# Incremental rotary encoder for machine shafts

**Who needs it, and why**
- Builders of packaging and handling machines. Their controllers need position, speed and direction from a turning shaft, and a home signal.

**Signals**
- 100 pulses a turn on two channels, 90 degrees apart within 30, plus one index pulse. Each signal also has its inverse.
- The fitter must see, before mounting, where the index falls.
- Supply 10 to 30 V DC, at most 60 mA unloaded.
- 1 m screened cable that stands a 25 N pull.

**Fit**
- Bracket 8 mm thick, bored 30 H7; three M3 screws 120 degrees apart on a 40 mm circle, reaching 5 mm into the encoder.
- Flexible coupling, 8 mm bore, with a set screw 5 mm from the shaft's end. It needs 12 mm of shaft ahead of the bracket.
- Space 60 mm across, open on one side for the cable. A guard stands 55 mm behind the mounting face; body and cable stay ahead of it.
- At most 250 g without cable.

**Duty**
- Up to 5,000 rpm either way; 20,000 hours at a mean of 1,500 rpm.
- Shaft load 80 N radial at the set screw, 40 N axial either way.
- Starting torque at most 0.05 Nm.

**Environment**
- Indoors, 0 to 60 °C, dusty but dry: IP50.
- A holding brake beside it leaves a steady stray field of 10 mT.

**Business**
- 4,000 a year; unit cost at most 60 euros.
- We are a sensor maker with machining, grinding, press work, moulding and electronics assembly. Suppliers cover castings, sheet metal, etched and glass parts, sintering, printing, extrusions, rubber, coatings and catalogue parts.

---

## What the shaft and the space ask for

The coupling's load sits 5 mm from the shaft's end. I place the tip 22 mm ahead of the mounting face, which leaves 14 mm beyond the 8 mm bracket. The bearing centres are 3.5 mm ahead of the face and 10.5 mm behind it, so the load overhangs the front one by 13.5 mm.

- Front bearing: 80 × 27.5 / 14 = 157 N.
- Rear bearing: 80 × 13.5 / 14 = 77 N, the other way.
- Life: 20,000 h × 60 × 1,500 = 1,800 million turns.
- Signal: 100 × 5,000 / 60 = 8.3 kHz.

## Choices that shape the encoder

| Question | Chosen | Alternative, and why it loses |
|---|---|---|
| Sensing | light through a slotted disc | a magnet and field sensor: the brake's 10 mT adds to the field it reads |
| Bearings | two 608, 8 × 22 × 7 | 8 × 16 × 5, rated about 1.3 kN: (1,300 / 157)³ = 570 million turns, too few |
| What sets the phase | one mask with all the windows | the photodiodes' own edges: one diode 0.1 mm off gives 0.1 / 1.018 × 360 = 35 degrees |
| Cable exit | sideways | rearward: an 8 mm boot and a 27 mm bend leave 20 mm of the 55 for the whole body |
| Cover | drawn cup | turned from bar: nearly nine-tenths of the metal becomes chips, against the cost aim |

## A shaft without end play

The disc runs 0.2 mm from the mask, so the shaft may not float. Both inner rings and a 7 mm spacer sit between the shaft's collar and a circlip. A wave washer pushes the front outer ring forward. The force returns through circlip, shaft, collar and rear bearing to a step in the flange. Compressed from 1.8 to 0.9 mm at 56 N/mm, the washer gives a nominal 50 N against the 40 N thrust.

The rear bearing, nearest the disc, locates the shaft, and its outer ring is bonded in. The front one slides. Over 60 K the aluminium outgrows the steel by at most 14 × 60 × 0.000006 = 0.005 mm, which hardly changes the preload.

Allowing 200 N for radial load, preload and thrust together, a 608 rated 3.3 kN lasts (3,300 / 200)³ = 4,500 million turns. At the circlip groove, 7.6 mm in diameter, bending is 80 × 10.1 / 43 = 19 MPa, or about 60 MPa with a notch factor of 3. Stainless 303 carries that easily.

Shielded bearings keep drag low. A rubbing shaft seal would add torque, and there is no water to keep out; against dust there are only the shields.

## Four beams and one mask

The track lies at 16.2 mm radius, where 100 lines have a pitch of 1.018 mm. Slots of 0.5 mm leave bars of about 0.5 mm, both well over the 0.2 mm foil thickness, so the disc can be pierced. The 60 mm space would allow a larger track, but the slots don't need it; the body stays at 50 mm.

Windows A and B are 2.25 pitches apart, which reads as 90 degrees. A quarter pitch alone would make the 0.4 mm windows overlap. A third window reads one index slot. A fourth looks past the disc's rim and gives the comparators a reference that follows the LED's ageing.

A mask 0.1 mm out radially changes the phase by 810 × 0.1 / 16.2 = 5 degrees. Two pegs set the LED holder in the flange and two pips set the mask on the holder, each with 0.04 mm play. The board only has to put its photodiodes behind the windows.

The hub sits on the collar through a shim pack, nominally 0.5 mm, chosen to set the mask gap. Flats clock the disc to the shaft, so the index comes when the coupling flat faces a shallow mark on the mounting face.

## Closing the body and holding the cable

The cover slides over the flange onto an O-ring with 1.25 mm of room for its 1.5 mm cord, a 17% squeeze. The cover's mouth is bored 0.4 mm wider than its seal, so the screw holes pass the ring almost without pressing on it.

A brass sleeve, keyed in the cover's wall, is crimped on the jacket and the folded-back screen. It takes pull and twist before they reach the plug. The cover stays bare inside and in its countersinks, so the screen reaches the flange through sleeve, nut, cover and screws. A rubber grommet seals outside.

## Pieces at 4,000 a year

| Piece | Material | Process and what it asks |
|---|---|---|
| Flange | aluminium 6061-T6 | turned; boss and bearing seats in one chucking; drilled, tapped |
| Shaft | stainless 303 | turned, ground, flats milled; reliefs beside the collar |
| Spacer | aluminium 6061-T6 | turned; square faces |
| Disc hub | aluminium 6061-T4 | turned; soft lip rolled over the disc |
| Code disc, mask | stainless 304, 0.2 mm | pierced in precision dies, electropolished; locating holes from the same die as the slots |
| LED holder | PBT-GF30 | injection moulded; even walls, draft, no undercuts |
| Cover | aluminium 3003-H14, 1.2 mm | drawn in three stages, then pierced and bored; 2.4 mm inside radius |
| Grommet | NBR | compression moulded round a core pin |
| Crimp sleeve | brass C260 | turned, tinned; thin barrel outside the cover |
| Board | FR4 | etched, placed, reflowed |

The flange holds about 21 cm³: 56 g in aluminium, 163 g in steel. A steel one would take the 160 g encoder to 267 g, over the limit.

Bought: bearings, wave washer, circlip, shim, O-ring, parallel-beam LED, standoffs, sleeve nut, screws and cable.

## Building it from the shaft outward

1. Press the rear bearing on the shaft, add the spacer, and bond the bearing into the flange from behind.
2. From the front, fit the wave washer, front bearing and circlip.
3. Fit the standoffs, then the holder with its LED and mask.
4. Roll the hub's lip over the disc. Choose the shims, seat the hub and tighten its set screw.
5. Screw down the board, plug in the LED and trim the signal.
6. Fit sleeve, cable and grommet to the cover. Add the O-ring, plug in, close and screw.

## Check against the brief

| Target | Verdict |
|---|---|
| 100 pulses, index, inverses | met: 100 slots and one index slot; the driver gives the inverses |
| Phase 90 ± 30 degrees | to be tested; estimate 74 to 106 |
| Index visible before mounting | met: mark on the mounting face |
| 10 to 30 V | to be tested; the regulator runs hot at 30 V, so its temperature there in 60 °C air must first be worked out, and its type or cooling changed if it exceeds its rating |
| 60 mA unloaded | to be tested; 1 W / 24 V = 42 mA |
| 1 m screened cable, 25 N pull | length and screen met; pull to be tested |
| Bracket and M3 screws | met: 30 h7 boss 7 mm long, threads 6 mm deep |
| Coupling, 12 mm of shaft | met: 14 mm; flat 10 mm long |
| 60 mm across | met: 51 mm over the cover screws, cable side apart |
| 55 mm deep | met: 50 mm; the cable leaves 35 mm behind the face |
| 250 g | met: 160 g |
| 5,000 rpm | to be tested |
| 80 N radial, 20,000 h | bearings met by calculation: 4,500 against 1,800 million turns; the LED's life is still to be checked on its data sheet |
| 40 N axial | open: the nominal 50 N leaves 10 N in hand, but two inner rings 0.12 mm narrow, as their standard allows, take 0.24 × 56 = 13 N; needs a stronger washer, then a test at the lowest preload |
| 0.05 Nm starting torque | to be tested; estimate under 0.01 |
| 0 to 60 °C, IP50 | to be tested; the bearing shields limit the sealing, and if dust passes, the front bearing must have rubbing seals |
| 10 mT stray field | met: nothing senses magnetism |
| 4,000 a year | served by dies, moulds and bar work |
| 60 euros | not costed; prices and assembly time must be added up before release; served by stock bearings, pierced foil and the drawn cover |

A 0.1 mm error in the bearing stack moves the preload by 5.6 N, so the thrust margin is thin. That stays open until the washer is changed.

Trade-offs I accept:
- The bonded bearing means that worn encoders are replaced whole.
- Every encoder needs its shims chosen and its signal trimmed.
- The cover's screw heads stand 0.45 mm proud, because its wall is too thin to sink them fully.
- The controller must home on the index after each loss of power.

design.py (build123d, millimetres) builds the pieces and their assembly, and ends with product, the parts list, where each made piece names the folder of its shop programs. Its other words: bodies: what moves as one, the first standing still; joins: how the copies of a body hold; joints: a tree, each at 0 in the pose drawn; after: joints that move first; flexible: thin and springy; cables: drawn only; order: each copy with the way it comes from, and how far; show: about six seconds of the product at work; stands: false if it is held, hung or bolted down; mounted: what a wall, door or bench holds; set: formed after fitting; along: threaded on before the wire is fixed; yearly: how many are made in a year; spec: the ratings, loads, sizes and flows of such a product; harnesses: wires and cables with their ends, holds and runs, cut to length.

FILE: design.py
"""Optical incremental rotary encoder: 50 mm body, 8 mm shaft, 100 pulses a turn with index, 10 to 30 V push-pull."""
import math

from build123d import *


# The encoder's frame: z runs rearward along the shaft from the mounting face, +x points to the cable.
BODY_D, BODY_L = 50, 50
EDGE = 0.3  # edge break
LEAD_IN = 0.5  # chamfer on ends that enter a bore
POINT = 118  # drill point angle
M2, M3, M8 = (2, 0.4), (3, 0.5), (8, 0.75)  # diameter, pitch
M2_CLEAR = 2.4

# Bearings, ISO 15 size 608 with shields
BEARING_BORE, BEARING_D, BEARING_W = 8, 22, 7
INNER_RING_D, SHIELD_D, SHIELD_SINK, SHIELD_SEAM = 12.5, 19.2, 0.3, 0.6
BALL_CIRCLE, BALL_D = 15, 4
BEARING_SPAN = 14  # centre to centre
SPACER_BORE, SPACER_L = 8.1, BEARING_SPAN - BEARING_W  # between the inner rings
WAVE_D, WAVE_BORE, WAVE_T, WAVE_H = 21.6, 17.8, 0.35, 0.9  # 1.8 high when free, 56 N/mm: 50 N of preload

# Cover
WALL, BOTTOM_R = 1.2, 2.4  # sheet and inside radius
COVER_BORE = BODY_D - 2 * WALL
SEAL_BORE, SEAL_BORE_L = 47.9, 10.5  # bored after drawing, for the O-ring
MOUTH_D, MOUTH_L = 48.3, 6  # wider, so that the screw holes pass the O-ring unsqueezed
MOUTH_LEAD_D, RAMP_L = 48.7, 0.6  # a ramp leads the O-ring into each bore
COVER_SCREW_Z, COVER_SINK_D = 7, 3.5
COVER_SCREW_ANGLES = (300, 60, 180)
CABLE_Z, CABLE_D = 35, 5.4
SLEEVE_FLAT = 3.5  # from the cable's axis
CABLE_HOLE, CABLE_HOLE_FLAT = M8[0] + 0.1, SLEEVE_FLAT + 0.05  # a D, which keys the crimp sleeve

# Flange
BOSS_D, BOSS_L = 30 - 0.01, 7  # 30 h7, centres the encoder in its bracket
RIM_L = 2.5
MOUTH_Z = RIM_L + 0.1  # the cover's edge stays clear: its countersunk screws place it
MOUNT_CIRCLE = 40  # 3 x M3
MOUNT_ANGLES = (240, 0, 120)
MOUNT_DEPTH = 6
MARK_D, MARK_DEPTH, MARK_ANGLE = 3, 0.6, 30  # zero mark: the index pulse comes when the shaft's flat faces it
SPIGOT_D, SPIGOT_Z = MOUTH_D - 0.1, RIM_L + MOUTH_L  # the cover's seat
DECK_D, DECK_Z = SEAL_BORE - 0.1, 12.5  # the rear face
TURRET_D = 24  # round the rear bearing
SEAT_D, STEP_D = BEARING_D + 0.02, 18  # G7 seats and the step between them
REAR_BEARING_Z = BEARING_SPAN - BOSS_L
TURRET_Z = REAR_BEARING_Z + BEARING_W
SPACER_Z = BEARING_W - BOSS_L
FRONT_STEP_Z, REAR_STEP_Z = SPACER_Z + WAVE_H, REAR_BEARING_Z  # the rear bearing locates, the front one is sprung
ORING_BORE, ORING_CORD = 45, 1.5
SEAL_Z, SEAL_W, SEAL_D = 10, 2, 45.4  # the O-ring's groove, 17% squeeze
DECK_THREAD, RADIAL_THREAD = 6, 5.5  # depths of the M2 threads

# Shaft
SHAFT_D, SHAFT_L = BEARING_BORE - 0.01, 15  # 8 g6, takes the coupling
FLAT_L, FLAT_DEPTH = 10, 0.5
JOURNAL_D = BEARING_BORE + 0.005  # 8 k5
COLLAR_D, COLLAR_L = 11, 2
HUB_BORE = 6  # H7
TAIL_D, TAIL_L, TAIL_FLAT_L = HUB_BORE - 0.01, 7.5, 5.5  # 6 g6
TIP_Z = -BOSS_L - SHAFT_L
TAIL_Z = TURRET_Z + COLLAR_L
END_Z = TAIL_Z + TAIL_L
SHIM_D, SHIM_T = 12, 0.5  # DIN 988, under the hub; a thicker or thinner pack sets the mask gap

# Circlip, DIN 471 8 x 0.8, and its groove
GROOVE_D, GROOVE_W = 7.6, 0.9
CLIP_T, CLIP_BACK, CLIP_LUG, CLIP_LUG_W, CLIP_GAP, CLIP_HOLE = 0.8, 1.5, 3.2, 2.4, 1.8, 1.2
CLIP_Z, CLIP_ANGLE = -BOSS_L - CLIP_T, -25
GROOVES = [(CLIP_Z, GROOVE_D), (TURRET_Z - GROOVE_W, GROOVE_D), (TAIL_Z, HUB_BORE - 0.4)]  # then two grinding reliefs

# Board on its standoffs
POST_AF, POST_L, POST_STUD, POST_THREAD = 4, 13, 5, 4
POST_NECK_D, POST_NECK_L = 1.5, 0.6  # the undercut of the stud
POST_CIRCLE, POST_ANGLES = 41.5, (105, 255, 330)  # uneven, so that the board fits one way only
BOARD_D, BOARD_T, BOARD_HOLE = 46.5, 1.6, 2.2
BOARD_Z = DECK_Z + POST_L
NOTCH_D = 4  # in the board's rim, for the LED's leads

# Infrared LED in a TO-5 can, whose lens gives a parallel beam
LED_D, LED_CAN_L, LED_RIM_D, LED_RIM_L = 8.2, 5.2, 9.2, 0.4
LENS_D, LENS_H = 7, 1.8
LED_LEAD, LED_LEAD_L, LED_PITCH = 0.45, 2.5, 5.08
LED_Z = DECK_Z + 3.7
SOLDER_Z = LED_Z - 2.1

# LED holder, which carries the mask; pegs into the flange and pips through the mask set it true to the shaft
HOLDER_W, HOLDER_L, HOLDER_T, HOLDER_H, HOLDER_TRIM = 11.3, 28, 1.5, 11, 5.5
ARCH_W, ARCH_H, ARCH_LEAN = 14, LED_Z + LED_RIM_L - DECK_Z, 1.5
HOLDER_SCREW_SPAN, HOLDER_FILLET = 22, 0.75
TUBE_D, TUBE_BORE = 11, LED_D + 0.2
PEG_X, PEG_PLAY = 2.5, 0.04  # pegs and pips stand outside the disc's rim
PEG_HOLE, PEG_SPAN, PEG_L, PEG_DRILL = 2, 16.5, 2, (1.8, 3.5)  # reamed H7; the drill's diameter and depth
PEG_DEPTH = PEG_L + 0.8
PIP_HOLE, PIP_SPAN, PIP_L = 1.2, 8.1, 0.8
DRAFT = 1

# Code disc and mask
# Both are pierced in precision dies
LINES = 100
DISC_D, DISC_BORE, DISC_FLAT, FOIL = 35, 10, 4.6, 0.2  # the bore's flat clocks the index to the set screw
TRACK_R, CELL_STEP = 16.2, 2.4
INDEX_R, MONITOR_R = TRACK_R - CELL_STEP, TRACK_R + CELL_STEP  # the monitor looks past the rim and sets the threshold
SLOT, WINDOW = (1.4, 0.5), (0.6, 0.4)  # radial length, width
PHASE_ANGLE = 2.25 * 360 / LINES  # from window A to window B: 90 electrical degrees
WINDOWS = {"A": (TRACK_R, -PHASE_ANGLE / 2), "B": (TRACK_R, PHASE_ANGLE / 2), "Z": (INDEX_R, 0), "REF": (MONITOR_R, 0)}
BEAM_R, BEAM_ANGLE = TRACK_R, 180
INDEX_ANGLE = BEAM_ANGLE - MARK_ANGLE
MASK_W, MASK_L, MASK_CORNER, MASK_GAP = 10, 11, 2, 0.2
MASK_Z = DECK_Z + HOLDER_H
DISC_Z = MASK_Z + FOIL + MASK_GAP

# Disc hub, seated on the shaft's collar and shim
HUB_D, HUB_L = 15, DISC_Z - TAIL_Z - SHIM_T
PILOT_D, PILOT_FLAT, LIP_BORE = DISC_BORE - 0.02, DISC_FLAT - 0.01, 8.4
SWAGE_D, SWAGE_T = 11.6, 0.4  # the lip, rolled over the disc
SET_SCREW_L, SET_SCREW_KEY = 4, 1.5

# Crimp sleeve: keyed in the cover's wall, held by its nut, and crimped on the jacket and the folded-back screen
SLEEVE_BORE, SHANK_L = 5.9, 5
SHOULDER_D, SHOULDER_H, BARB_D, BARB_H = 9, 0.7, 9.8, 1.5  # heights are above the cover
BARREL_D, BARREL_H = 6.9, 6.5
CRIMP_D, CRIMP_BORE, CRIMP_RAMP, CRIMP_BELL = 6.2, 5.1, 0.7, 0.4
NUT_AF, NUT_T = 10, 2
NUT_R = math.sqrt(COVER_BORE**2 - NUT_AF**2) / 2  # where the nut's edges bite the bare wall

# Grommet, snapped over the sleeve's barb
GROMMET_D, GROMMET_H = 11.5, 2.5
NOSE_D, NOSE_END_D, NOSE_H, NOSE_ROOT = 8.5, 8, 8, 0.5
GROMMET_BORE, GROMMET_SQUEEZE = CABLE_D - 0.3, 0.15  # it seals on the jacket and on the cover
GROMMET_ROOM = [(GROMMET_BORE, BARREL_H), (CRIMP_D, BARREL_H), (CRIMP_D, BARB_H + CRIMP_RAMP), (BARREL_D, BARB_H),
                (BARB_D, BARB_H), (BARB_D, SHOULDER_H), (SHOULDER_D, SHOULDER_H)]

# M2 screws: ISO 7046 countersunk and ISO 7045 pan head
CSK_L, CSK_HEAD_D, CSK_LAND = 6, 3.8, 0.3
CSK_HEAD_H = CSK_LAND + (CSK_HEAD_D - M2[0]) / 2
CSK_PROUD = CSK_LAND - (COVER_SINK_D - CSK_HEAD_D) / 2
PAN_L, PAN_HEAD_D, PAN_HEAD_H, PAN_EDGE = 5, 4, 1.6, 0.8
CROSS_D, CROSS_W, CROSS_DEPTH = 2.2, 0.55, 1.1

UP, DOWN = (Align.CENTER, Align.CENTER, Align.MIN), (Align.CENTER, Align.CENTER, Align.MAX)
BEYOND = (Align.MIN, Align.CENTER, Align.MIN)  # a box that cuts a flat


def polar(radius, angle):
    return radius * math.cos(math.radians(angle)), radius * math.sin(math.radians(angle))


def radial(radius, angle, z):
    """A place on a cylinder about the shaft, its z pointing outward."""
    return Rot(0, 0, angle) * Pos(radius, 0, z) * Rot(0, 90, 0)


MOUNT_HOLES = [polar(MOUNT_CIRCLE / 2, a) for a in MOUNT_ANGLES]
MARK = polar(MOUNT_CIRCLE / 2, MARK_ANGLE)
POSTS = [polar(POST_CIRCLE / 2, a) for a in POST_ANGLES]
HOLDER_SCREWS = [(-BEAM_R, side * HOLDER_SCREW_SPAN / 2) for side in (1, -1)]
PEGS = [(-BEAM_R - PEG_X, side * PEG_SPAN / 2) for side in (1, -1)]


def half_section(*corners):
    """The outline of a round piece, from (diameter, z) corners."""
    return Face(Wire.make_polygon([(d / 2, 0, z) for d, z in corners]))


def circles(builder, *corners):
    """The circular edges at these (diameter, z) corners."""
    return [e for e in builder.edges().filter_by(GeomType.CIRCLE)
            if any(math.dist((2 * e.radius, e.arc_center.Z), corner) < 0.001 for corner in corners)]


def d_shape(d, flat):
    """A circle with a flat on its +x side."""
    with BuildSketch(mode=Mode.PRIVATE) as shape:
        Circle(d / 2)
        with Locations((flat, 0)):
            Rectangle(d, d, align=BEYOND[:2], mode=Mode.SUBTRACT)
    return shape.sketch


def point_length(d):
    return round(d / 2 / math.tan(math.radians(POINT / 2)), 2)


def tap_drill(thread, depth):
    """Diameter and full-diameter depth of the drill under a blind thread."""
    d, pitch = thread
    return d - pitch, depth + 3 * pitch


def drilled(d, depth):
    with BuildPart(mode=Mode.PRIVATE) as hole:
        revolve(half_section((0, 0), (d, 0), (d, -depth), (0, -depth - point_length(d))), Axis.Z)
    return hole.part


def tapped(thread, depth):
    with BuildPart(mode=Mode.PRIVATE) as hole:
        add(drilled(*tap_drill(thread, depth)))
        Cylinder(thread[0] / 2, depth, align=DOWN)
    return hole.part


def make_flange():
    mount_hole, mark, peg_hole = tapped(M3, MOUNT_DEPTH), drilled(MARK_D, MARK_DEPTH), drilled(*PEG_DRILL)
    deck_hole, radial_hole = tapped(M2, DECK_THREAD), tapped(M2, RADIAL_THREAD)
    with BuildPart() as flange:
        revolve(half_section(
            (SEAT_D, -BOSS_L), (BOSS_D, -BOSS_L), (BOSS_D, 0), (BODY_D, 0), (BODY_D, RIM_L),
            (SPIGOT_D, RIM_L), (SPIGOT_D, SPIGOT_Z), (DECK_D, SPIGOT_Z), (DECK_D, DECK_Z),
            (TURRET_D, DECK_Z), (TURRET_D, TURRET_Z), (SEAT_D, TURRET_Z),
            (SEAT_D, REAR_STEP_Z), (STEP_D, REAR_STEP_Z), (STEP_D, FRONT_STEP_Z), (SEAT_D, FRONT_STEP_Z)), Axis.Z)
        chamfer(circles(flange, (SEAT_D, -BOSS_L), (BOSS_D, -BOSS_L), (BODY_D, 0), (SEAT_D, TURRET_Z)), EDGE)
        chamfer(circles(flange, (DECK_D, DECK_Z)), LEAD_IN)
        with BuildSketch(Plane.XY.offset(SEAL_Z)):
            Circle(BODY_D / 2)
            Circle(SEAL_D / 2, mode=Mode.SUBTRACT)
        extrude(amount=SEAL_W / 2, both=True, mode=Mode.SUBTRACT)
        with Locations(*MOUNT_HOLES):
            add(mount_hole, rotation=(180, 0, 0), mode=Mode.SUBTRACT)
        with Locations(MARK):
            add(mark, rotation=(180, 0, 0), mode=Mode.SUBTRACT)
        with Locations(*[(x, y, DECK_Z) for x, y in POSTS + HOLDER_SCREWS]):
            add(deck_hole, mode=Mode.SUBTRACT)
        with Locations(*[(x, y, DECK_Z) for x, y in PEGS]):
            add(peg_hole, mode=Mode.SUBTRACT)
            Hole(PEG_HOLE / 2, PEG_DEPTH)
        with Locations(*[radial(SPIGOT_D / 2, a, COVER_SCREW_Z) for a in COVER_SCREW_ANGLES]):
            add(radial_hole, mode=Mode.SUBTRACT)
    return flange.part


def make_shaft():
    with BuildPart() as shaft:
        revolve(half_section(
            (0, TIP_Z), (SHAFT_D, TIP_Z), (SHAFT_D, CLIP_Z), (JOURNAL_D, CLIP_Z), (JOURNAL_D, TURRET_Z),
            (COLLAR_D, TURRET_Z), (COLLAR_D, TAIL_Z), (TAIL_D, TAIL_Z), (TAIL_D, END_Z), (0, END_Z)), Axis.Z)
        chamfer(circles(shaft, (SHAFT_D, TIP_Z), (TAIL_D, END_Z), (COLLAR_D, TAIL_Z)), EDGE)
        for z, d in GROOVES:
            with BuildSketch(Plane.XY.offset(z)):
                Circle(COLLAR_D / 2)
                Circle(d / 2, mode=Mode.SUBTRACT)
            extrude(amount=GROOVE_W, mode=Mode.SUBTRACT)
        for d, z, length in (BEARING_BORE, TIP_Z, FLAT_L), (HUB_BORE, END_Z - TAIL_FLAT_L, TAIL_FLAT_L):  # flats for set screws
            with Locations((d / 2 - FLAT_DEPTH, 0, z)):
                Box(d, d, length, align=BEYOND, mode=Mode.SUBTRACT)
    return shaft.part


def make_ring(d, bore, length):
    with BuildPart() as ring:
        Cylinder(d / 2, length, align=UP)
        Hole(bore / 2)
    return ring.part


def make_spacer():
    return make_ring(COLLAR_D, SPACER_BORE, SPACER_L)


def make_cover():
    bore = [(0, 0), (MOUTH_LEAD_D, 0), (MOUTH_D, RAMP_L), (MOUTH_D, MOUTH_L), (SEAL_BORE, MOUTH_L + RAMP_L),
            (SEAL_BORE, SEAL_BORE_L), (COVER_BORE, SEAL_BORE_L + RAMP_L), (0, SEAL_BORE_L + RAMP_L)]
    cable_hole = d_shape(CABLE_HOLE, CABLE_HOLE_FLAT)
    with BuildPart() as cover:
        with BuildSketch(Plane.XY.offset(MOUTH_Z)):
            Circle(BODY_D / 2)
        extrude(amount=BODY_L - MOUTH_Z)
        fillet(circles(cover, (BODY_D, BODY_L)), BOTTOM_R + WALL)
        offset(amount=-WALL, openings=cover.faces().sort_by(Axis.Z)[0])
        revolve(half_section(*[(d, MOUTH_Z + depth) for d, depth in bore]), Axis.Z, mode=Mode.SUBTRACT)
        with Locations(*[radial(BODY_D / 2, a, COVER_SCREW_Z) for a in COVER_SCREW_ANGLES]):
            CounterSinkHole(M2_CLEAR / 2, COVER_SINK_D / 2, 2 * WALL, counter_sink_angle=90)
        with BuildSketch(Plane(radial(BODY_D / 2, 0, CABLE_Z))):
            add(cable_hole)
        extrude(amount=-2 * WALL, mode=Mode.SUBTRACT)
    return cover.part


LIP_H = FOIL + SWAGE_T * (SWAGE_D**2 - LIP_BORE**2) / (PILOT_D**2 - LIP_BORE**2)  # before it is rolled over


def make_disc_hub(swaged=True):
    lip = [(PILOT_D, LIP_H), (LIP_BORE, LIP_H)]
    if swaged:
        lip = [(PILOT_D, FOIL), (SWAGE_D, FOIL), (SWAGE_D, FOIL + SWAGE_T), (LIP_BORE, FOIL + SWAGE_T)]
    with BuildPart() as hub:
        revolve(half_section((HUB_BORE, -HUB_L), (HUB_D, -HUB_L), (HUB_D, 0), (PILOT_D, 0), *lip,
                             (LIP_BORE, 0), (HUB_BORE, 0)), Axis.Z)
        with Locations((PILOT_FLAT, 0, 0)):
            Box(HUB_D, HUB_D, FOIL if swaged else LIP_H, align=BEYOND, mode=Mode.SUBTRACT)
        with Locations(radial(0, 0, -HUB_L / 2)):
            Cylinder(M3[0] / 2, HUB_D, align=UP, mode=Mode.SUBTRACT)
    return hub.part


def make_code_disc():
    bore = d_shape(DISC_BORE, DISC_FLAT)
    with BuildPart() as disc:
        with BuildSketch():
            Circle(DISC_D / 2)
            add(bore, mode=Mode.SUBTRACT)
            with PolarLocations(TRACK_R, LINES, INDEX_ANGLE):
                Rectangle(*SLOT, mode=Mode.SUBTRACT)
            with PolarLocations(INDEX_R, 1, INDEX_ANGLE):
                Rectangle(*SLOT, mode=Mode.SUBTRACT)
        extrude(amount=FOIL)
    return disc.part


def make_mask():
    """Its origin lies in the middle of the beam, +x away from the shaft."""
    with BuildPart() as mask:
        with BuildSketch():
            RectangleRounded(MASK_W, MASK_L, MASK_CORNER)
            with Locations(*[Pos(-BEAM_R, 0) * Rot(0, 0, a) * Pos(r, 0) for r, a in WINDOWS.values()]):
                Rectangle(*WINDOW, mode=Mode.SUBTRACT)
            with Locations((PEG_X, 0)), GridLocations(0, PIP_SPAN, 1, 2):
                Circle(PIP_HOLE / 2, mode=Mode.SUBTRACT)
        extrude(amount=FOIL)
    return mask.part


def arch(grown=0):
    """The section of the room under the LED holder's bridge."""
    foot, crown, top = ARCH_W / 2 + grown, ARCH_W / 2 - ARCH_LEAN + grown / 2, ARCH_H + grown
    section = Face(Wire.make_polygon([(0, -foot, 0), (0, foot, 0), (0, crown, top), (0, -crown, top)]))
    return section.fillet_2d(HOLDER_FILLET + grown, section.vertices().group_by(Axis.Z)[-1])


def make_led_holder():
    with BuildPart() as holder:
        Box(HOLDER_W, HOLDER_L, HOLDER_T, align=UP)
        extrude(arch(HOLDER_T), HOLDER_W / 2, both=True)
        fillet(holder.edges().filter_by(Axis.X).group_by(Axis.Z)[1].sort_by(Axis.Y)[1:-1], HOLDER_FILLET)
        extrude(arch(), HOLDER_W / 2, both=True, mode=Mode.SUBTRACT)
        with BuildSketch() as plan:
            Rectangle(HOLDER_W, HOLDER_L)
            chamfer(plan.vertices().group_by(Axis.X)[-1], HOLDER_TRIM)  # clears the cover
            fillet(plan.vertices(), HOLDER_T)
        extrude(amount=HOLDER_H, taper=DRAFT, mode=Mode.INTERSECT)
        with BuildSketch(Plane.XY.offset(ARCH_H)):
            Circle(TUBE_D / 2)
        extrude(amount=HOLDER_H - ARCH_H, taper=DRAFT)
        with BuildSketch(Plane.XY.offset(ARCH_H)):
            Circle(TUBE_BORE / 2)
        extrude(amount=HOLDER_H - ARCH_H, taper=DRAFT / 2, mode=Mode.SUBTRACT)
        with GridLocations(0, HOLDER_SCREW_SPAN, 1, 2):
            Hole(M2_CLEAR / 2)
        with Locations((PEG_X, 0, 0)), GridLocations(0, PEG_SPAN, 1, 2):
            Cylinder((PEG_HOLE - PEG_PLAY) / 2, PEG_L, align=DOWN)
        with Locations((PEG_X, 0, HOLDER_H)), GridLocations(0, PIP_SPAN, 1, 2):
            Cylinder((PIP_HOLE - PEG_PLAY) / 2, PIP_L, align=UP)
        levels = holder.edges().group_by(Axis.Z)
        chamfer(levels[0] + levels[-1], EDGE / 2)
    return holder.part


def make_board():
    with BuildPart() as board:
        with BuildSketch():
            Circle(BOARD_D / 2)
            with Locations(*POSTS):
                Circle(BOARD_HOLE / 2, mode=Mode.SUBTRACT)
            with Locations(polar(BOARD_D / 2, BEAM_ANGLE)):
                Circle(NOTCH_D / 2, mode=Mode.SUBTRACT)
        extrude(amount=BOARD_T)
    return board.part


def make_grommet():
    """z = 0 is the outside of the cover, whose axis lies along x."""
    with BuildPart() as grommet:
        revolve(half_section(
            (SHOULDER_D, -WALL), (GROMMET_D, -WALL), (GROMMET_D, GROMMET_H), (NOSE_D, GROMMET_H), (NOSE_END_D, NOSE_H),
            (GROMMET_BORE, NOSE_H), *GROMMET_ROOM), Axis.Z)
        fillet(circles(grommet, (NOSE_D, GROMMET_H)), NOSE_ROOT)
        chamfer(circles(grommet, (GROMMET_D, GROMMET_H), (NOSE_END_D, NOSE_H)), EDGE)
        with BuildSketch(Plane.YZ), Locations((0, -BODY_D / 2)):  # the foot follows the cover's curve
            Circle(BODY_D / 2 - GROMMET_SQUEEZE)
        extrude(amount=GROMMET_D, both=True, mode=Mode.SUBTRACT)
    return grommet.part


def make_crimp_sleeve(crimped=True):
    """z = 0 is the outside of the cover."""
    barrel = [(BARREL_D, BARREL_H), (SLEEVE_BORE, BARREL_H)]
    if crimped:
        low, high = BARB_H + CRIMP_RAMP, BARREL_H - CRIMP_RAMP
        barrel = [(CRIMP_D, low), (CRIMP_D, high), (CRIMP_D + CRIMP_BELL, BARREL_H), (CRIMP_BORE + CRIMP_BELL, BARREL_H),
                  (CRIMP_BORE, high), (CRIMP_BORE, low), (SLEEVE_BORE, BARB_H)]
    with BuildPart() as sleeve:
        revolve(half_section(
            (SLEEVE_BORE, -SHANK_L), (M8[0], -SHANK_L), (M8[0], 0), (SHOULDER_D, 0), (SHOULDER_D, SHOULDER_H),
            (BARB_D, SHOULDER_H), (BARB_D, BARB_H), (BARREL_D, BARB_H), *barrel), Axis.Z)
        chamfer(circles(sleeve, (M8[0], -SHANK_L)), LEAD_IN)
        with Locations((SLEEVE_FLAT, 0, -SHANK_L)):
            Box(M8[0], M8[0], SHANK_L, align=BEYOND, mode=Mode.SUBTRACT)
    return sleeve.part


def make_sleeve_nut():
    with BuildPart() as nut:
        with BuildSketch():
            RegularPolygon(NUT_AF / 2, 6, major_radius=False)
        extrude(amount=NUT_T)
        Hole(M8[0] / 2)
    return nut.part


def make_inner_ring():
    with BuildPart() as ring:
        Cylinder(INNER_RING_D / 2, BEARING_W, align=UP)
        Hole(BEARING_BORE / 2)
        chamfer(ring.edges().filter_by(GeomType.CIRCLE), EDGE)
        with Locations((0, 0, BEARING_W / 2)):
            Torus(BALL_CIRCLE / 2, BALL_D / 2 + 0.02, mode=Mode.SUBTRACT)  # raceway
    return ring.part


def make_outer_ring():
    """With the track of its balls and its two shields, each seamed into the ring."""
    with BuildPart() as ring:
        Cylinder(BEARING_D / 2, BEARING_W, align=UP)
        chamfer(ring.edges().filter_by(GeomType.CIRCLE), EDGE)
        Hole(INNER_RING_D / 2 + 0.1)
        with Locations((0, 0, BEARING_W / 2)):
            Torus(BALL_CIRCLE / 2, BALL_D / 2)
        for side in Plane.XY, Plane((0, 0, BEARING_W), z_dir=(0, 0, -1)):
            with BuildSketch(side):
                Circle(SHIELD_D / 2)
            extrude(amount=SHIELD_SINK, mode=Mode.SUBTRACT)
            with BuildSketch(side):
                Circle(SHIELD_D / 2)
                Circle(SHIELD_D / 2 - SHIELD_SEAM, mode=Mode.SUBTRACT)
            extrude(amount=SHIELD_SEAM, mode=Mode.SUBTRACT)
    return ring.part


def make_wave_washer():
    rise = (WAVE_H - WAVE_T) / 2
    rims = [Edge.make_spline([(*polar(d / 2, a), rise + rise * math.cos(math.radians(3 * a))) for a in range(0, 360, 10)],
                             periodic=True) for d in (WAVE_BORE, WAVE_D)]
    with BuildPart() as washer:
        extrude(Face.make_surface_from_curves(*rims), WAVE_T, dir=(0, 0, 1))
    return washer.part


def make_circlip():
    inner, across = GROOVE_D / 2, (CLIP_GAP + CLIP_LUG_W) / 2
    below = (Align.CENTER, Align.MAX)
    with BuildPart() as clip:
        with BuildSketch() as flat:
            with Locations((0, 0.2 * CLIP_BACK)):  # the ring thins toward its lugs
                Circle(inner + 0.8 * CLIP_BACK)
            with Locations((-across, -0.6 * inner), (across, -0.6 * inner)):
                Rectangle(CLIP_LUG_W, inner + CLIP_LUG, align=below)
            Circle(inner + CLIP_LUG, mode=Mode.INTERSECT)
            Circle(inner, mode=Mode.SUBTRACT)
            Rectangle(CLIP_GAP, inner + 2 * CLIP_LUG, align=below, mode=Mode.SUBTRACT)
            fillet(flat.vertices(), 0.15 * CLIP_BACK)
            down = math.sqrt((inner + CLIP_LUG - CLIP_HOLE) ** 2 - across**2)
            with Locations((-across, -down), (across, -down)):
                Circle(CLIP_HOLE / 2, mode=Mode.SUBTRACT)
        extrude(amount=CLIP_T)
    return clip.part


def make_o_ring():
    with BuildPart() as ring:
        Torus((ORING_BORE + ORING_CORD) / 2, ORING_CORD / 2)
    return ring.part


def make_led():
    with BuildPart() as led:
        Cylinder(LED_RIM_D / 2, LED_RIM_L, align=UP)
        Cylinder(LED_D / 2, LED_CAN_L, align=UP)
        with BuildSketch(Plane.XZ):
            with BuildLine():
                TangentArc((0, LED_CAN_L + LENS_H), (LENS_D / 2, LED_CAN_L), tangent=(1, 0))
                Polyline((LENS_D / 2, LED_CAN_L), (0, LED_CAN_L), (0, LED_CAN_L + LENS_H))
            make_face()
        revolve(axis=Axis.Z)
        with GridLocations(0, LED_PITCH, 1, 2):
            Cylinder(LED_LEAD / 2, LED_LEAD_L, align=DOWN)
    return led.part


def make_standoff():
    with BuildPart() as post:
        with BuildSketch():
            RegularPolygon(POST_AF / 2, 6, major_radius=False, rotation=30)
        extrude(amount=POST_L)
        Cylinder(POST_NECK_D / 2, POST_NECK_L, align=DOWN)
        with Locations((0, 0, -POST_NECK_L)):
            Cylinder(M2[0] / 2, POST_STUD - POST_NECK_L, align=DOWN)
        with Locations((0, 0, POST_L)):
            Hole(M2[0] / 2, POST_THREAD)
    return post.part


def cross_recess():
    with BuildPart(mode=Mode.PRIVATE) as recess:
        Box(CROSS_D, CROSS_W, CROSS_DEPTH, align=DOWN)
        Box(CROSS_W, CROSS_D, CROSS_DEPTH, align=DOWN)
        Cone(CROSS_W, CROSS_D / 2, CROSS_DEPTH, align=DOWN, mode=Mode.INTERSECT)
    return recess.part


def make_cover_screw():
    d = M2[0]
    with BuildPart() as screw:
        revolve(half_section((0, 0), (CSK_HEAD_D, 0), (CSK_HEAD_D, -CSK_LAND), (d, -CSK_HEAD_H),
                             (d, -CSK_L), (0, -CSK_L)), Axis.Z)
        chamfer(circles(screw, (d, -CSK_L)), EDGE)
        add(cross_recess(), mode=Mode.SUBTRACT)
    return screw.part


def make_pan_screw():
    with BuildPart() as screw:
        Cylinder(PAN_HEAD_D / 2, PAN_HEAD_H, align=UP)
        fillet(circles(screw, (PAN_HEAD_D, PAN_HEAD_H)), PAN_EDGE)
        Cylinder(M2[0] / 2, PAN_L, align=DOWN)
        chamfer(circles(screw, (M2[0], -PAN_L)), EDGE)
        add(Pos(0, 0, PAN_HEAD_H) * cross_recess(), mode=Mode.SUBTRACT)
    return screw.part


def make_set_screw():
    with BuildPart() as screw:
        Cylinder(M3[0] / 2, SET_SCREW_L, align=DOWN)
        chamfer(circles(screw, (M3[0], -SET_SCREW_L)), EDGE)
        with BuildSketch():
            RegularPolygon(SET_SCREW_KEY / 2, 6, major_radius=False)
        extrude(amount=-SET_SCREW_KEY, mode=Mode.SUBTRACT)
    return screw.part


# The encoder lies on its side, the shaft toward -x and the cable toward -y.
FRAME = Plane((0, 0, BODY_D / 2), x_dir=(0, -1, 0), z_dir=(1, 0, 0)).location
FRONT, REAR, CABLE_WAY = [-1, 0, 0], [1, 0, 0], [0, -1, 0]


def on_axis(z, angle=0):
    return FRAME * Pos(0, 0, z) * Rot(0, 0, angle)


def in_beam(z):
    return on_axis(z, BEAM_ANGLE) * Pos(BEAM_R, 0)


def at(x, y, z):
    return list((FRAME * Pos(x, y, z)).position)


def outward(angle):
    return [0, *polar(-1, angle)]


if __name__ == "__main__":
    inner_ring, outer_ring, standoff = make_inner_ring(), make_outer_ring(), make_standoff()
    cover_screw, pan_screw = make_cover_screw(), make_pan_screw()
    assembly = Compound(children=[
        FRAME * make_flange(),  # Flange-1
        FRAME * make_shaft(),  # Shaft-1
        *[on_axis(z) * inner_ring for z in (-BOSS_L, REAR_BEARING_Z)],  # Bearing inner ring
        *[on_axis(z) * outer_ring for z in (-BOSS_L, REAR_BEARING_Z)],  # Bearing outer ring
        on_axis(SPACER_Z) * make_spacer(),  # Spacer-1
        on_axis(SPACER_Z) * make_wave_washer(),  # Wave washer-1
        on_axis(CLIP_Z, CLIP_ANGLE) * make_circlip(),  # Circlip-1
        on_axis(TAIL_Z) * make_ring(SHIM_D, HUB_BORE, SHIM_T),  # Shim-1
        on_axis(DISC_Z) * make_disc_hub(),  # Disc hub-1
        on_axis(DISC_Z) * make_code_disc(),  # Code disc-1
        FRAME * radial(HUB_BORE / 2 - FLAT_DEPTH + SET_SCREW_L, 0, DISC_Z - HUB_L / 2) * make_set_screw(),  # Set screw-1
        in_beam(DECK_Z) * make_led_holder(),  # LED holder-1
        in_beam(LED_Z) * make_led(),  # LED-1
        in_beam(MASK_Z) * make_mask(),  # Mask-1
        *[on_axis(DECK_Z, a) * Pos(POST_CIRCLE / 2, 0) * standoff for a in POST_ANGLES],  # Standoff
        on_axis(BOARD_Z) * make_board(),  # Board-1
        *[on_axis(DECK_Z + HOLDER_T) * Pos(x, y) * pan_screw for x, y in HOLDER_SCREWS],  # Holder screw
        *[on_axis(BOARD_Z + BOARD_T) * Pos(x, y) * pan_screw for x, y in POSTS],  # Board screw
        on_axis(SEAL_Z) * make_o_ring(),  # O-ring-1
        FRAME * make_cover(),  # Cover-1
        *[FRAME * radial(BODY_D / 2 + CSK_PROUD, a, COVER_SCREW_Z) * cover_screw for a in COVER_SCREW_ANGLES],  # Cover screw
        FRAME * radial(BODY_D / 2, 0, CABLE_Z) * make_grommet(),  # Grommet-1
        FRAME * radial(BODY_D / 2, 0, CABLE_Z) * make_crimp_sleeve(),  # Crimp sleeve-1
        FRAME * radial(NUT_R - NUT_T, 0, CABLE_Z) * make_sleeve_nut(),  # Sleeve nut-1
    ])

# The cable's eight cores, in the order of the board's socket; its screen ends in the crimp sleeve
CORES = [("GND", "white"), ("VIN", "brown"), ("A", "green"), ("A_N", "yellow"),
         ("B", "grey"), ("B_N", "pink"), ("Z", "blue"), ("Z_N", "red")]
STRIP_R, CRIMP_R = BODY_D / 2 - 2 * SHANK_L, BODY_D / 2 + (BARB_H + BARREL_H) / 2  # the jacket's end, the crimp's middle
LEAD_R = BEAM_R + TUBE_D / 2 + 0.9  # the LED's leads run up the outside of its holder

product = {
    "name": "Incremental rotary encoder",
    "yearly": 4000,
    "pieces": {
        "Flange": {"folder": "flange", "material": "aluminium 6061-T6", "finish": "aluminium"},
        "Shaft": {"folder": "shaft", "material": "stainless steel 303", "finish": "stainless steel"},
        "Spacer": {"folder": "spacer", "material": "aluminium 6061-T6", "finish": "aluminium"},
        "Cover": {"folder": "cover", "material": "aluminium 3003-H14", "finish": "black paint"},
        "Disc hub": {"folder": "disc_hub", "material": "aluminium 6061-T4", "finish": "aluminium", "set": True},
        "Code disc": {"folder": "code_disc", "material": "stainless steel 304", "finish": "stainless steel"},
        "Mask": {"folder": "mask", "material": "stainless steel 304", "finish": "stainless steel"},
        "LED holder": {"folder": "led_holder", "material": "PBT-GF30", "finish": "black plastic"},
        "Board": {"folder": "board", "material": "FR4", "finish": "green plastic"},
        "Grommet": {"folder": "grommet", "material": "rubber NBR", "finish": "black rubber"},
        "Crimp sleeve": {"folder": "crimp_sleeve", "material": "brass C260", "finish": "tin", "set": True},
        "Sleeve nut": {"bought": "thin panel nut M8x0.75, hexagon 10, 2 thick, brass", "material": "brass", "finish": "nickel", "grams": 0.69,
                       "threads": [{"male": False, "d": M8[0], "pitch": M8[1], "from": [0, 0, 0], "to": [0, 0, NUT_T]}]},
        "Shim": {"bought": "shim ring 6 x 12 x 0.5, steel, DIN 988", "material": "steel strip, cold rolled", "finish": "steel", "grams": 0.333},
        "Bearing inner ring": {"bought": "BEARING 608"},
        "Bearing outer ring": {"bought": "BEARING 608"},
        "Wave washer": {"bought": "wave spring washer for bearing 608, 21.6 x 17.8 x 0.35, 50 N",
                        "material": "spring steel", "finish": "bright steel", "grams": 0.32, "flexible": True},
        "Circlip": {"bought": "shaft circlip DIN 471 8 x 0.8, groove 7.6 x 0.9",
                    "material": "spring steel", "finish": "bright steel", "grams": 0.235, "flexible": True},
        "O-ring": {"bought": "ORING 45x1.5", "material": "rubber NBR"},
        "LED": {"bought": "parallel-beam infrared LED for encoders, TO-5 can with 7 mm lens, 850 nm, 2 degrees half angle, 1.5 V 20 mA 0.03 W",
                "material": "steel", "finish": "nickel", "grams": 1},
        "Standoff": {"bought": "male-female hexagon standoff M2 x 13 + 5, 4 across flats, brass",
                     "material": "brass", "finish": "brass", "grams": 1.5,
                     "threads": [{"male": True, "d": M2[0], "pitch": M2[1], "from": [0, 0, -POST_NECK_L], "to": [0, 0, -POST_STUD]},
                                 {"male": False, "d": M2[0], "pitch": M2[1], "from": [0, 0, POST_L], "to": [0, 0, POST_L - POST_THREAD]}]},
        "Cover screw": {"bought": "countersunk cross-recess screw ISO 7046 M2 x 6", "material": "steel", "finish": "zinc steel", "grams": 0.15,
                        "threads": [{"male": True, "d": M2[0], "pitch": M2[1], "from": [0, 0, -CSK_HEAD_H], "to": [0, 0, -CSK_L]}]},
        "Holder screw": {"bought": "ISO7045 M2x5"},
        "Board screw": {"bought": "ISO7045 M2x5"},
        "Set screw": {"bought": "ISO4026 M3x4"},
    },
    "bodies": {
        "housing": ["Flange-1"],
        "rotor": ["Shaft-1", "Bearing inner ring-1", "Bearing inner ring-2", "Spacer-1", "Circlip-1",
                  "Shim-1", "Disc hub-1", "Code disc-1", "Set screw-1"],
    },
    "joins": [
        ["Bearing inner ring-1", "Shaft-1", "press"],
        ["Bearing inner ring-2", "Shaft-1", "press"],
        ["Bearing outer ring-2", "Flange-1", "glue"],  # retaining compound; the front ring slides on its spring
        ["Disc hub-1", "Code disc-1", "stake"],
        ["Set screw-1", "Disc hub-1", "glue"],  # removable thread locker, as on the standoffs, the nut and all M2 screws
        ["LED-1", "LED holder-1", "glue"],
        ["Mask-1", "LED holder-1", "glue"],
        ["Grommet-1", "Crimp sleeve-1", "snap"],
    ],
    "joints": [{"name": "shaft", "type": "hinge", "on": "housing", "moves": "rotor", "at": at(0, 0, 0), "axis": REAR}],
    "harnesses": [
        {"name": "LED leads", "after": "LED-1",
         "ends": {"plug": {"board": "Board-1", "ref": "J2", "after": "Board screw-1"},
                  "led": {"on": "LED-1", "by": "solder", "at": at(-BEAM_R, 0, SOLDER_Z), "out": outward(BEAM_ANGLE),
                          "pins": {"K": at(-BEAM_R, LED_PITCH / 2, SOLDER_Z), "A": at(-BEAM_R, -LED_PITCH / 2, SOLDER_Z)}}},
         "holds": {"dab": {"by": "glue", "on": "LED holder-1", "at": at(-LEAD_R, 0, 21.5), "along": REAR}},  # on the side away from the disc
         "runs": [["led", 11.5, at(-21.5, 0, 15), at(-LEAD_R, 0, 17.5), "dab", 34, at(-22, 0, 30), at(-19, 3, 39), "plug"]],
         "wires": [["GND", "plug.1", "led.K", "AWG28 black", 0.013], ["LED", "plug.2", "led.A", "AWG28 red", 0.013]]},
        {"name": "Signal cable", "after": "Grommet-1",
         "ends": {"plug": {"board": "Board-1", "ref": "J1", "fitted_in_place": True},
                  "strip": {"on": "Crimp sleeve-1", "by": "strip", "at": at(STRIP_R, 0, CABLE_Z), "along": CABLE_WAY},
                  "out": {"by": "open", "at": at(62, 0, CABLE_Z + 12), "out": [-0.6, 0.8, 0]}},  # 50 mm of a 1 m cable
         "holds": {"sleeve": {"by": "Crimp sleeve-1", "at": at(CRIMP_R, 0, CABLE_Z), "along": CABLE_WAY}},
         "runs": [["plug", 75, at(-2, -13, 44), at(-10, -5, 43), at(-9, 8, 41), at(0, 11, 38), at(8, 3, 36), "strip"],
                  ["strip", CRIMP_R - STRIP_R, "sleeve", 35.9, "out"]],
         "wires": [[net, f"plug.{pin}", f"strip.{pin}", f"0.14 mm2 {colour}", 0.13] for pin, (net, colour) in enumerate(CORES, 1)],
         "cables": [{"kind": "8x0.14 screened cable", "d": CABLE_D, "from": "strip", "to": "out",
                     "cores": [[net, str(pin), str(pin), colour, 0.13] for pin, (net, colour) in enumerate(CORES, 1)]}]},
    ],
    "order": [
        {"put": ["Flange-1"]},
        {"group": "spindle", "steps": [
            {"put": ["Shaft-1"]},
            {"put": ["Bearing inner ring-2", "Bearing outer ring-2"], "from": FRONT, "travel": 40},
            {"put": ["Spacer-1"], "from": FRONT, "travel": 35}]},
        {"put": ["@spindle"], "from": REAR, "travel": 40},
        {"put": ["Wave washer-1"], "from": FRONT, "travel": 25},
        {"put": ["Bearing inner ring-1", "Bearing outer ring-1"], "from": FRONT, "travel": 25},
        {"put": ["Circlip-1"], "from": FRONT, "travel": 20},
        {"put": ["Standoff-1", "Standoff-2", "Standoff-3"], "from": REAR, "travel": 20},
        {"group": "light", "steps": [
            {"put": ["LED holder-1"]},
            {"put": ["LED-1"], "from": FRONT, "travel": 15},
            {"put": ["Mask-1"], "from": REAR, "travel": 5}]},
        {"put": ["@light"], "from": REAR, "travel": 20},
        {"put": ["Holder screw-1", "Holder screw-2"], "from": REAR, "travel": 20},
        {"group": "wheel", "steps": [
            {"put": ["Code disc-1"]},
            {"put": ["Disc hub-1"], "from": FRONT, "travel": 5},
            {"put": ["Set screw-1"], "from": CABLE_WAY, "travel": 20}]},
        {"put": ["Shim-1"], "from": REAR, "travel": 15},
        {"put": ["@wheel"], "from": REAR, "travel": 15},
        {"put": ["Board-1"], "from": REAR, "travel": 10},
        {"put": ["Board screw-1", "Board screw-2", "Board screw-3"], "from": REAR, "travel": 15},
        {"put": ["O-ring-1"], "from": REAR, "travel": 30},
        {"group": "cap", "steps": [
            {"put": ["Cover-1"]},
            {"put": ["Crimp sleeve-1"], "from": CABLE_WAY, "travel": 10},
            {"put": ["Sleeve nut-1"], "path": [[0, 8, 0], [-40, 0, 0]]},
            {"put": ["Grommet-1"], "from": CABLE_WAY, "travel": 10}]},  # slid down the cable once the sleeve is crimped
        {"put": ["@cap"], "from": REAR, "travel": 40},
        *[{"put": [f"Cover screw-{n}"], "from": outward(a), "travel": 10} for n, a in enumerate(COVER_SCREW_ANGLES, 1)],
    ],
    "show": [{"light": True, "seconds": 0.5},
             {"move": {"shaft": 720}, "seconds": 3.5, "steady": True},
             {"move": {"shaft": MARK_ANGLE}, "seconds": 2}],
    "stands": False,
    "mounted": ["Flange-1"],
    "spec": {
        "size": [BODY_L - TIP_Z, None, BODY_D], "grams": 160, "volts": 24, "watts": 1, "ip": 50,
        "mates": [["Flange-1", "PCD 40"], ["Flange-1", "M3"], ["Flange-1", "spigot 30"], ["Shaft-1", "shaft 8 with flat"]],
        "loads": [{"on": "Shaft-1", "newtons": 80, "way": [0, 0, -1], "at": at(0, 0, TIP_Z + FLAT_L / 2)},
                  {"on": "Shaft-1", "newtons": 40, "way": REAR, "at": at(0, 0, TIP_Z)},
                  {"on": "Shaft-1", "newtons": 40, "way": FRONT, "at": at(0, 0, TIP_Z)}],
    },
}
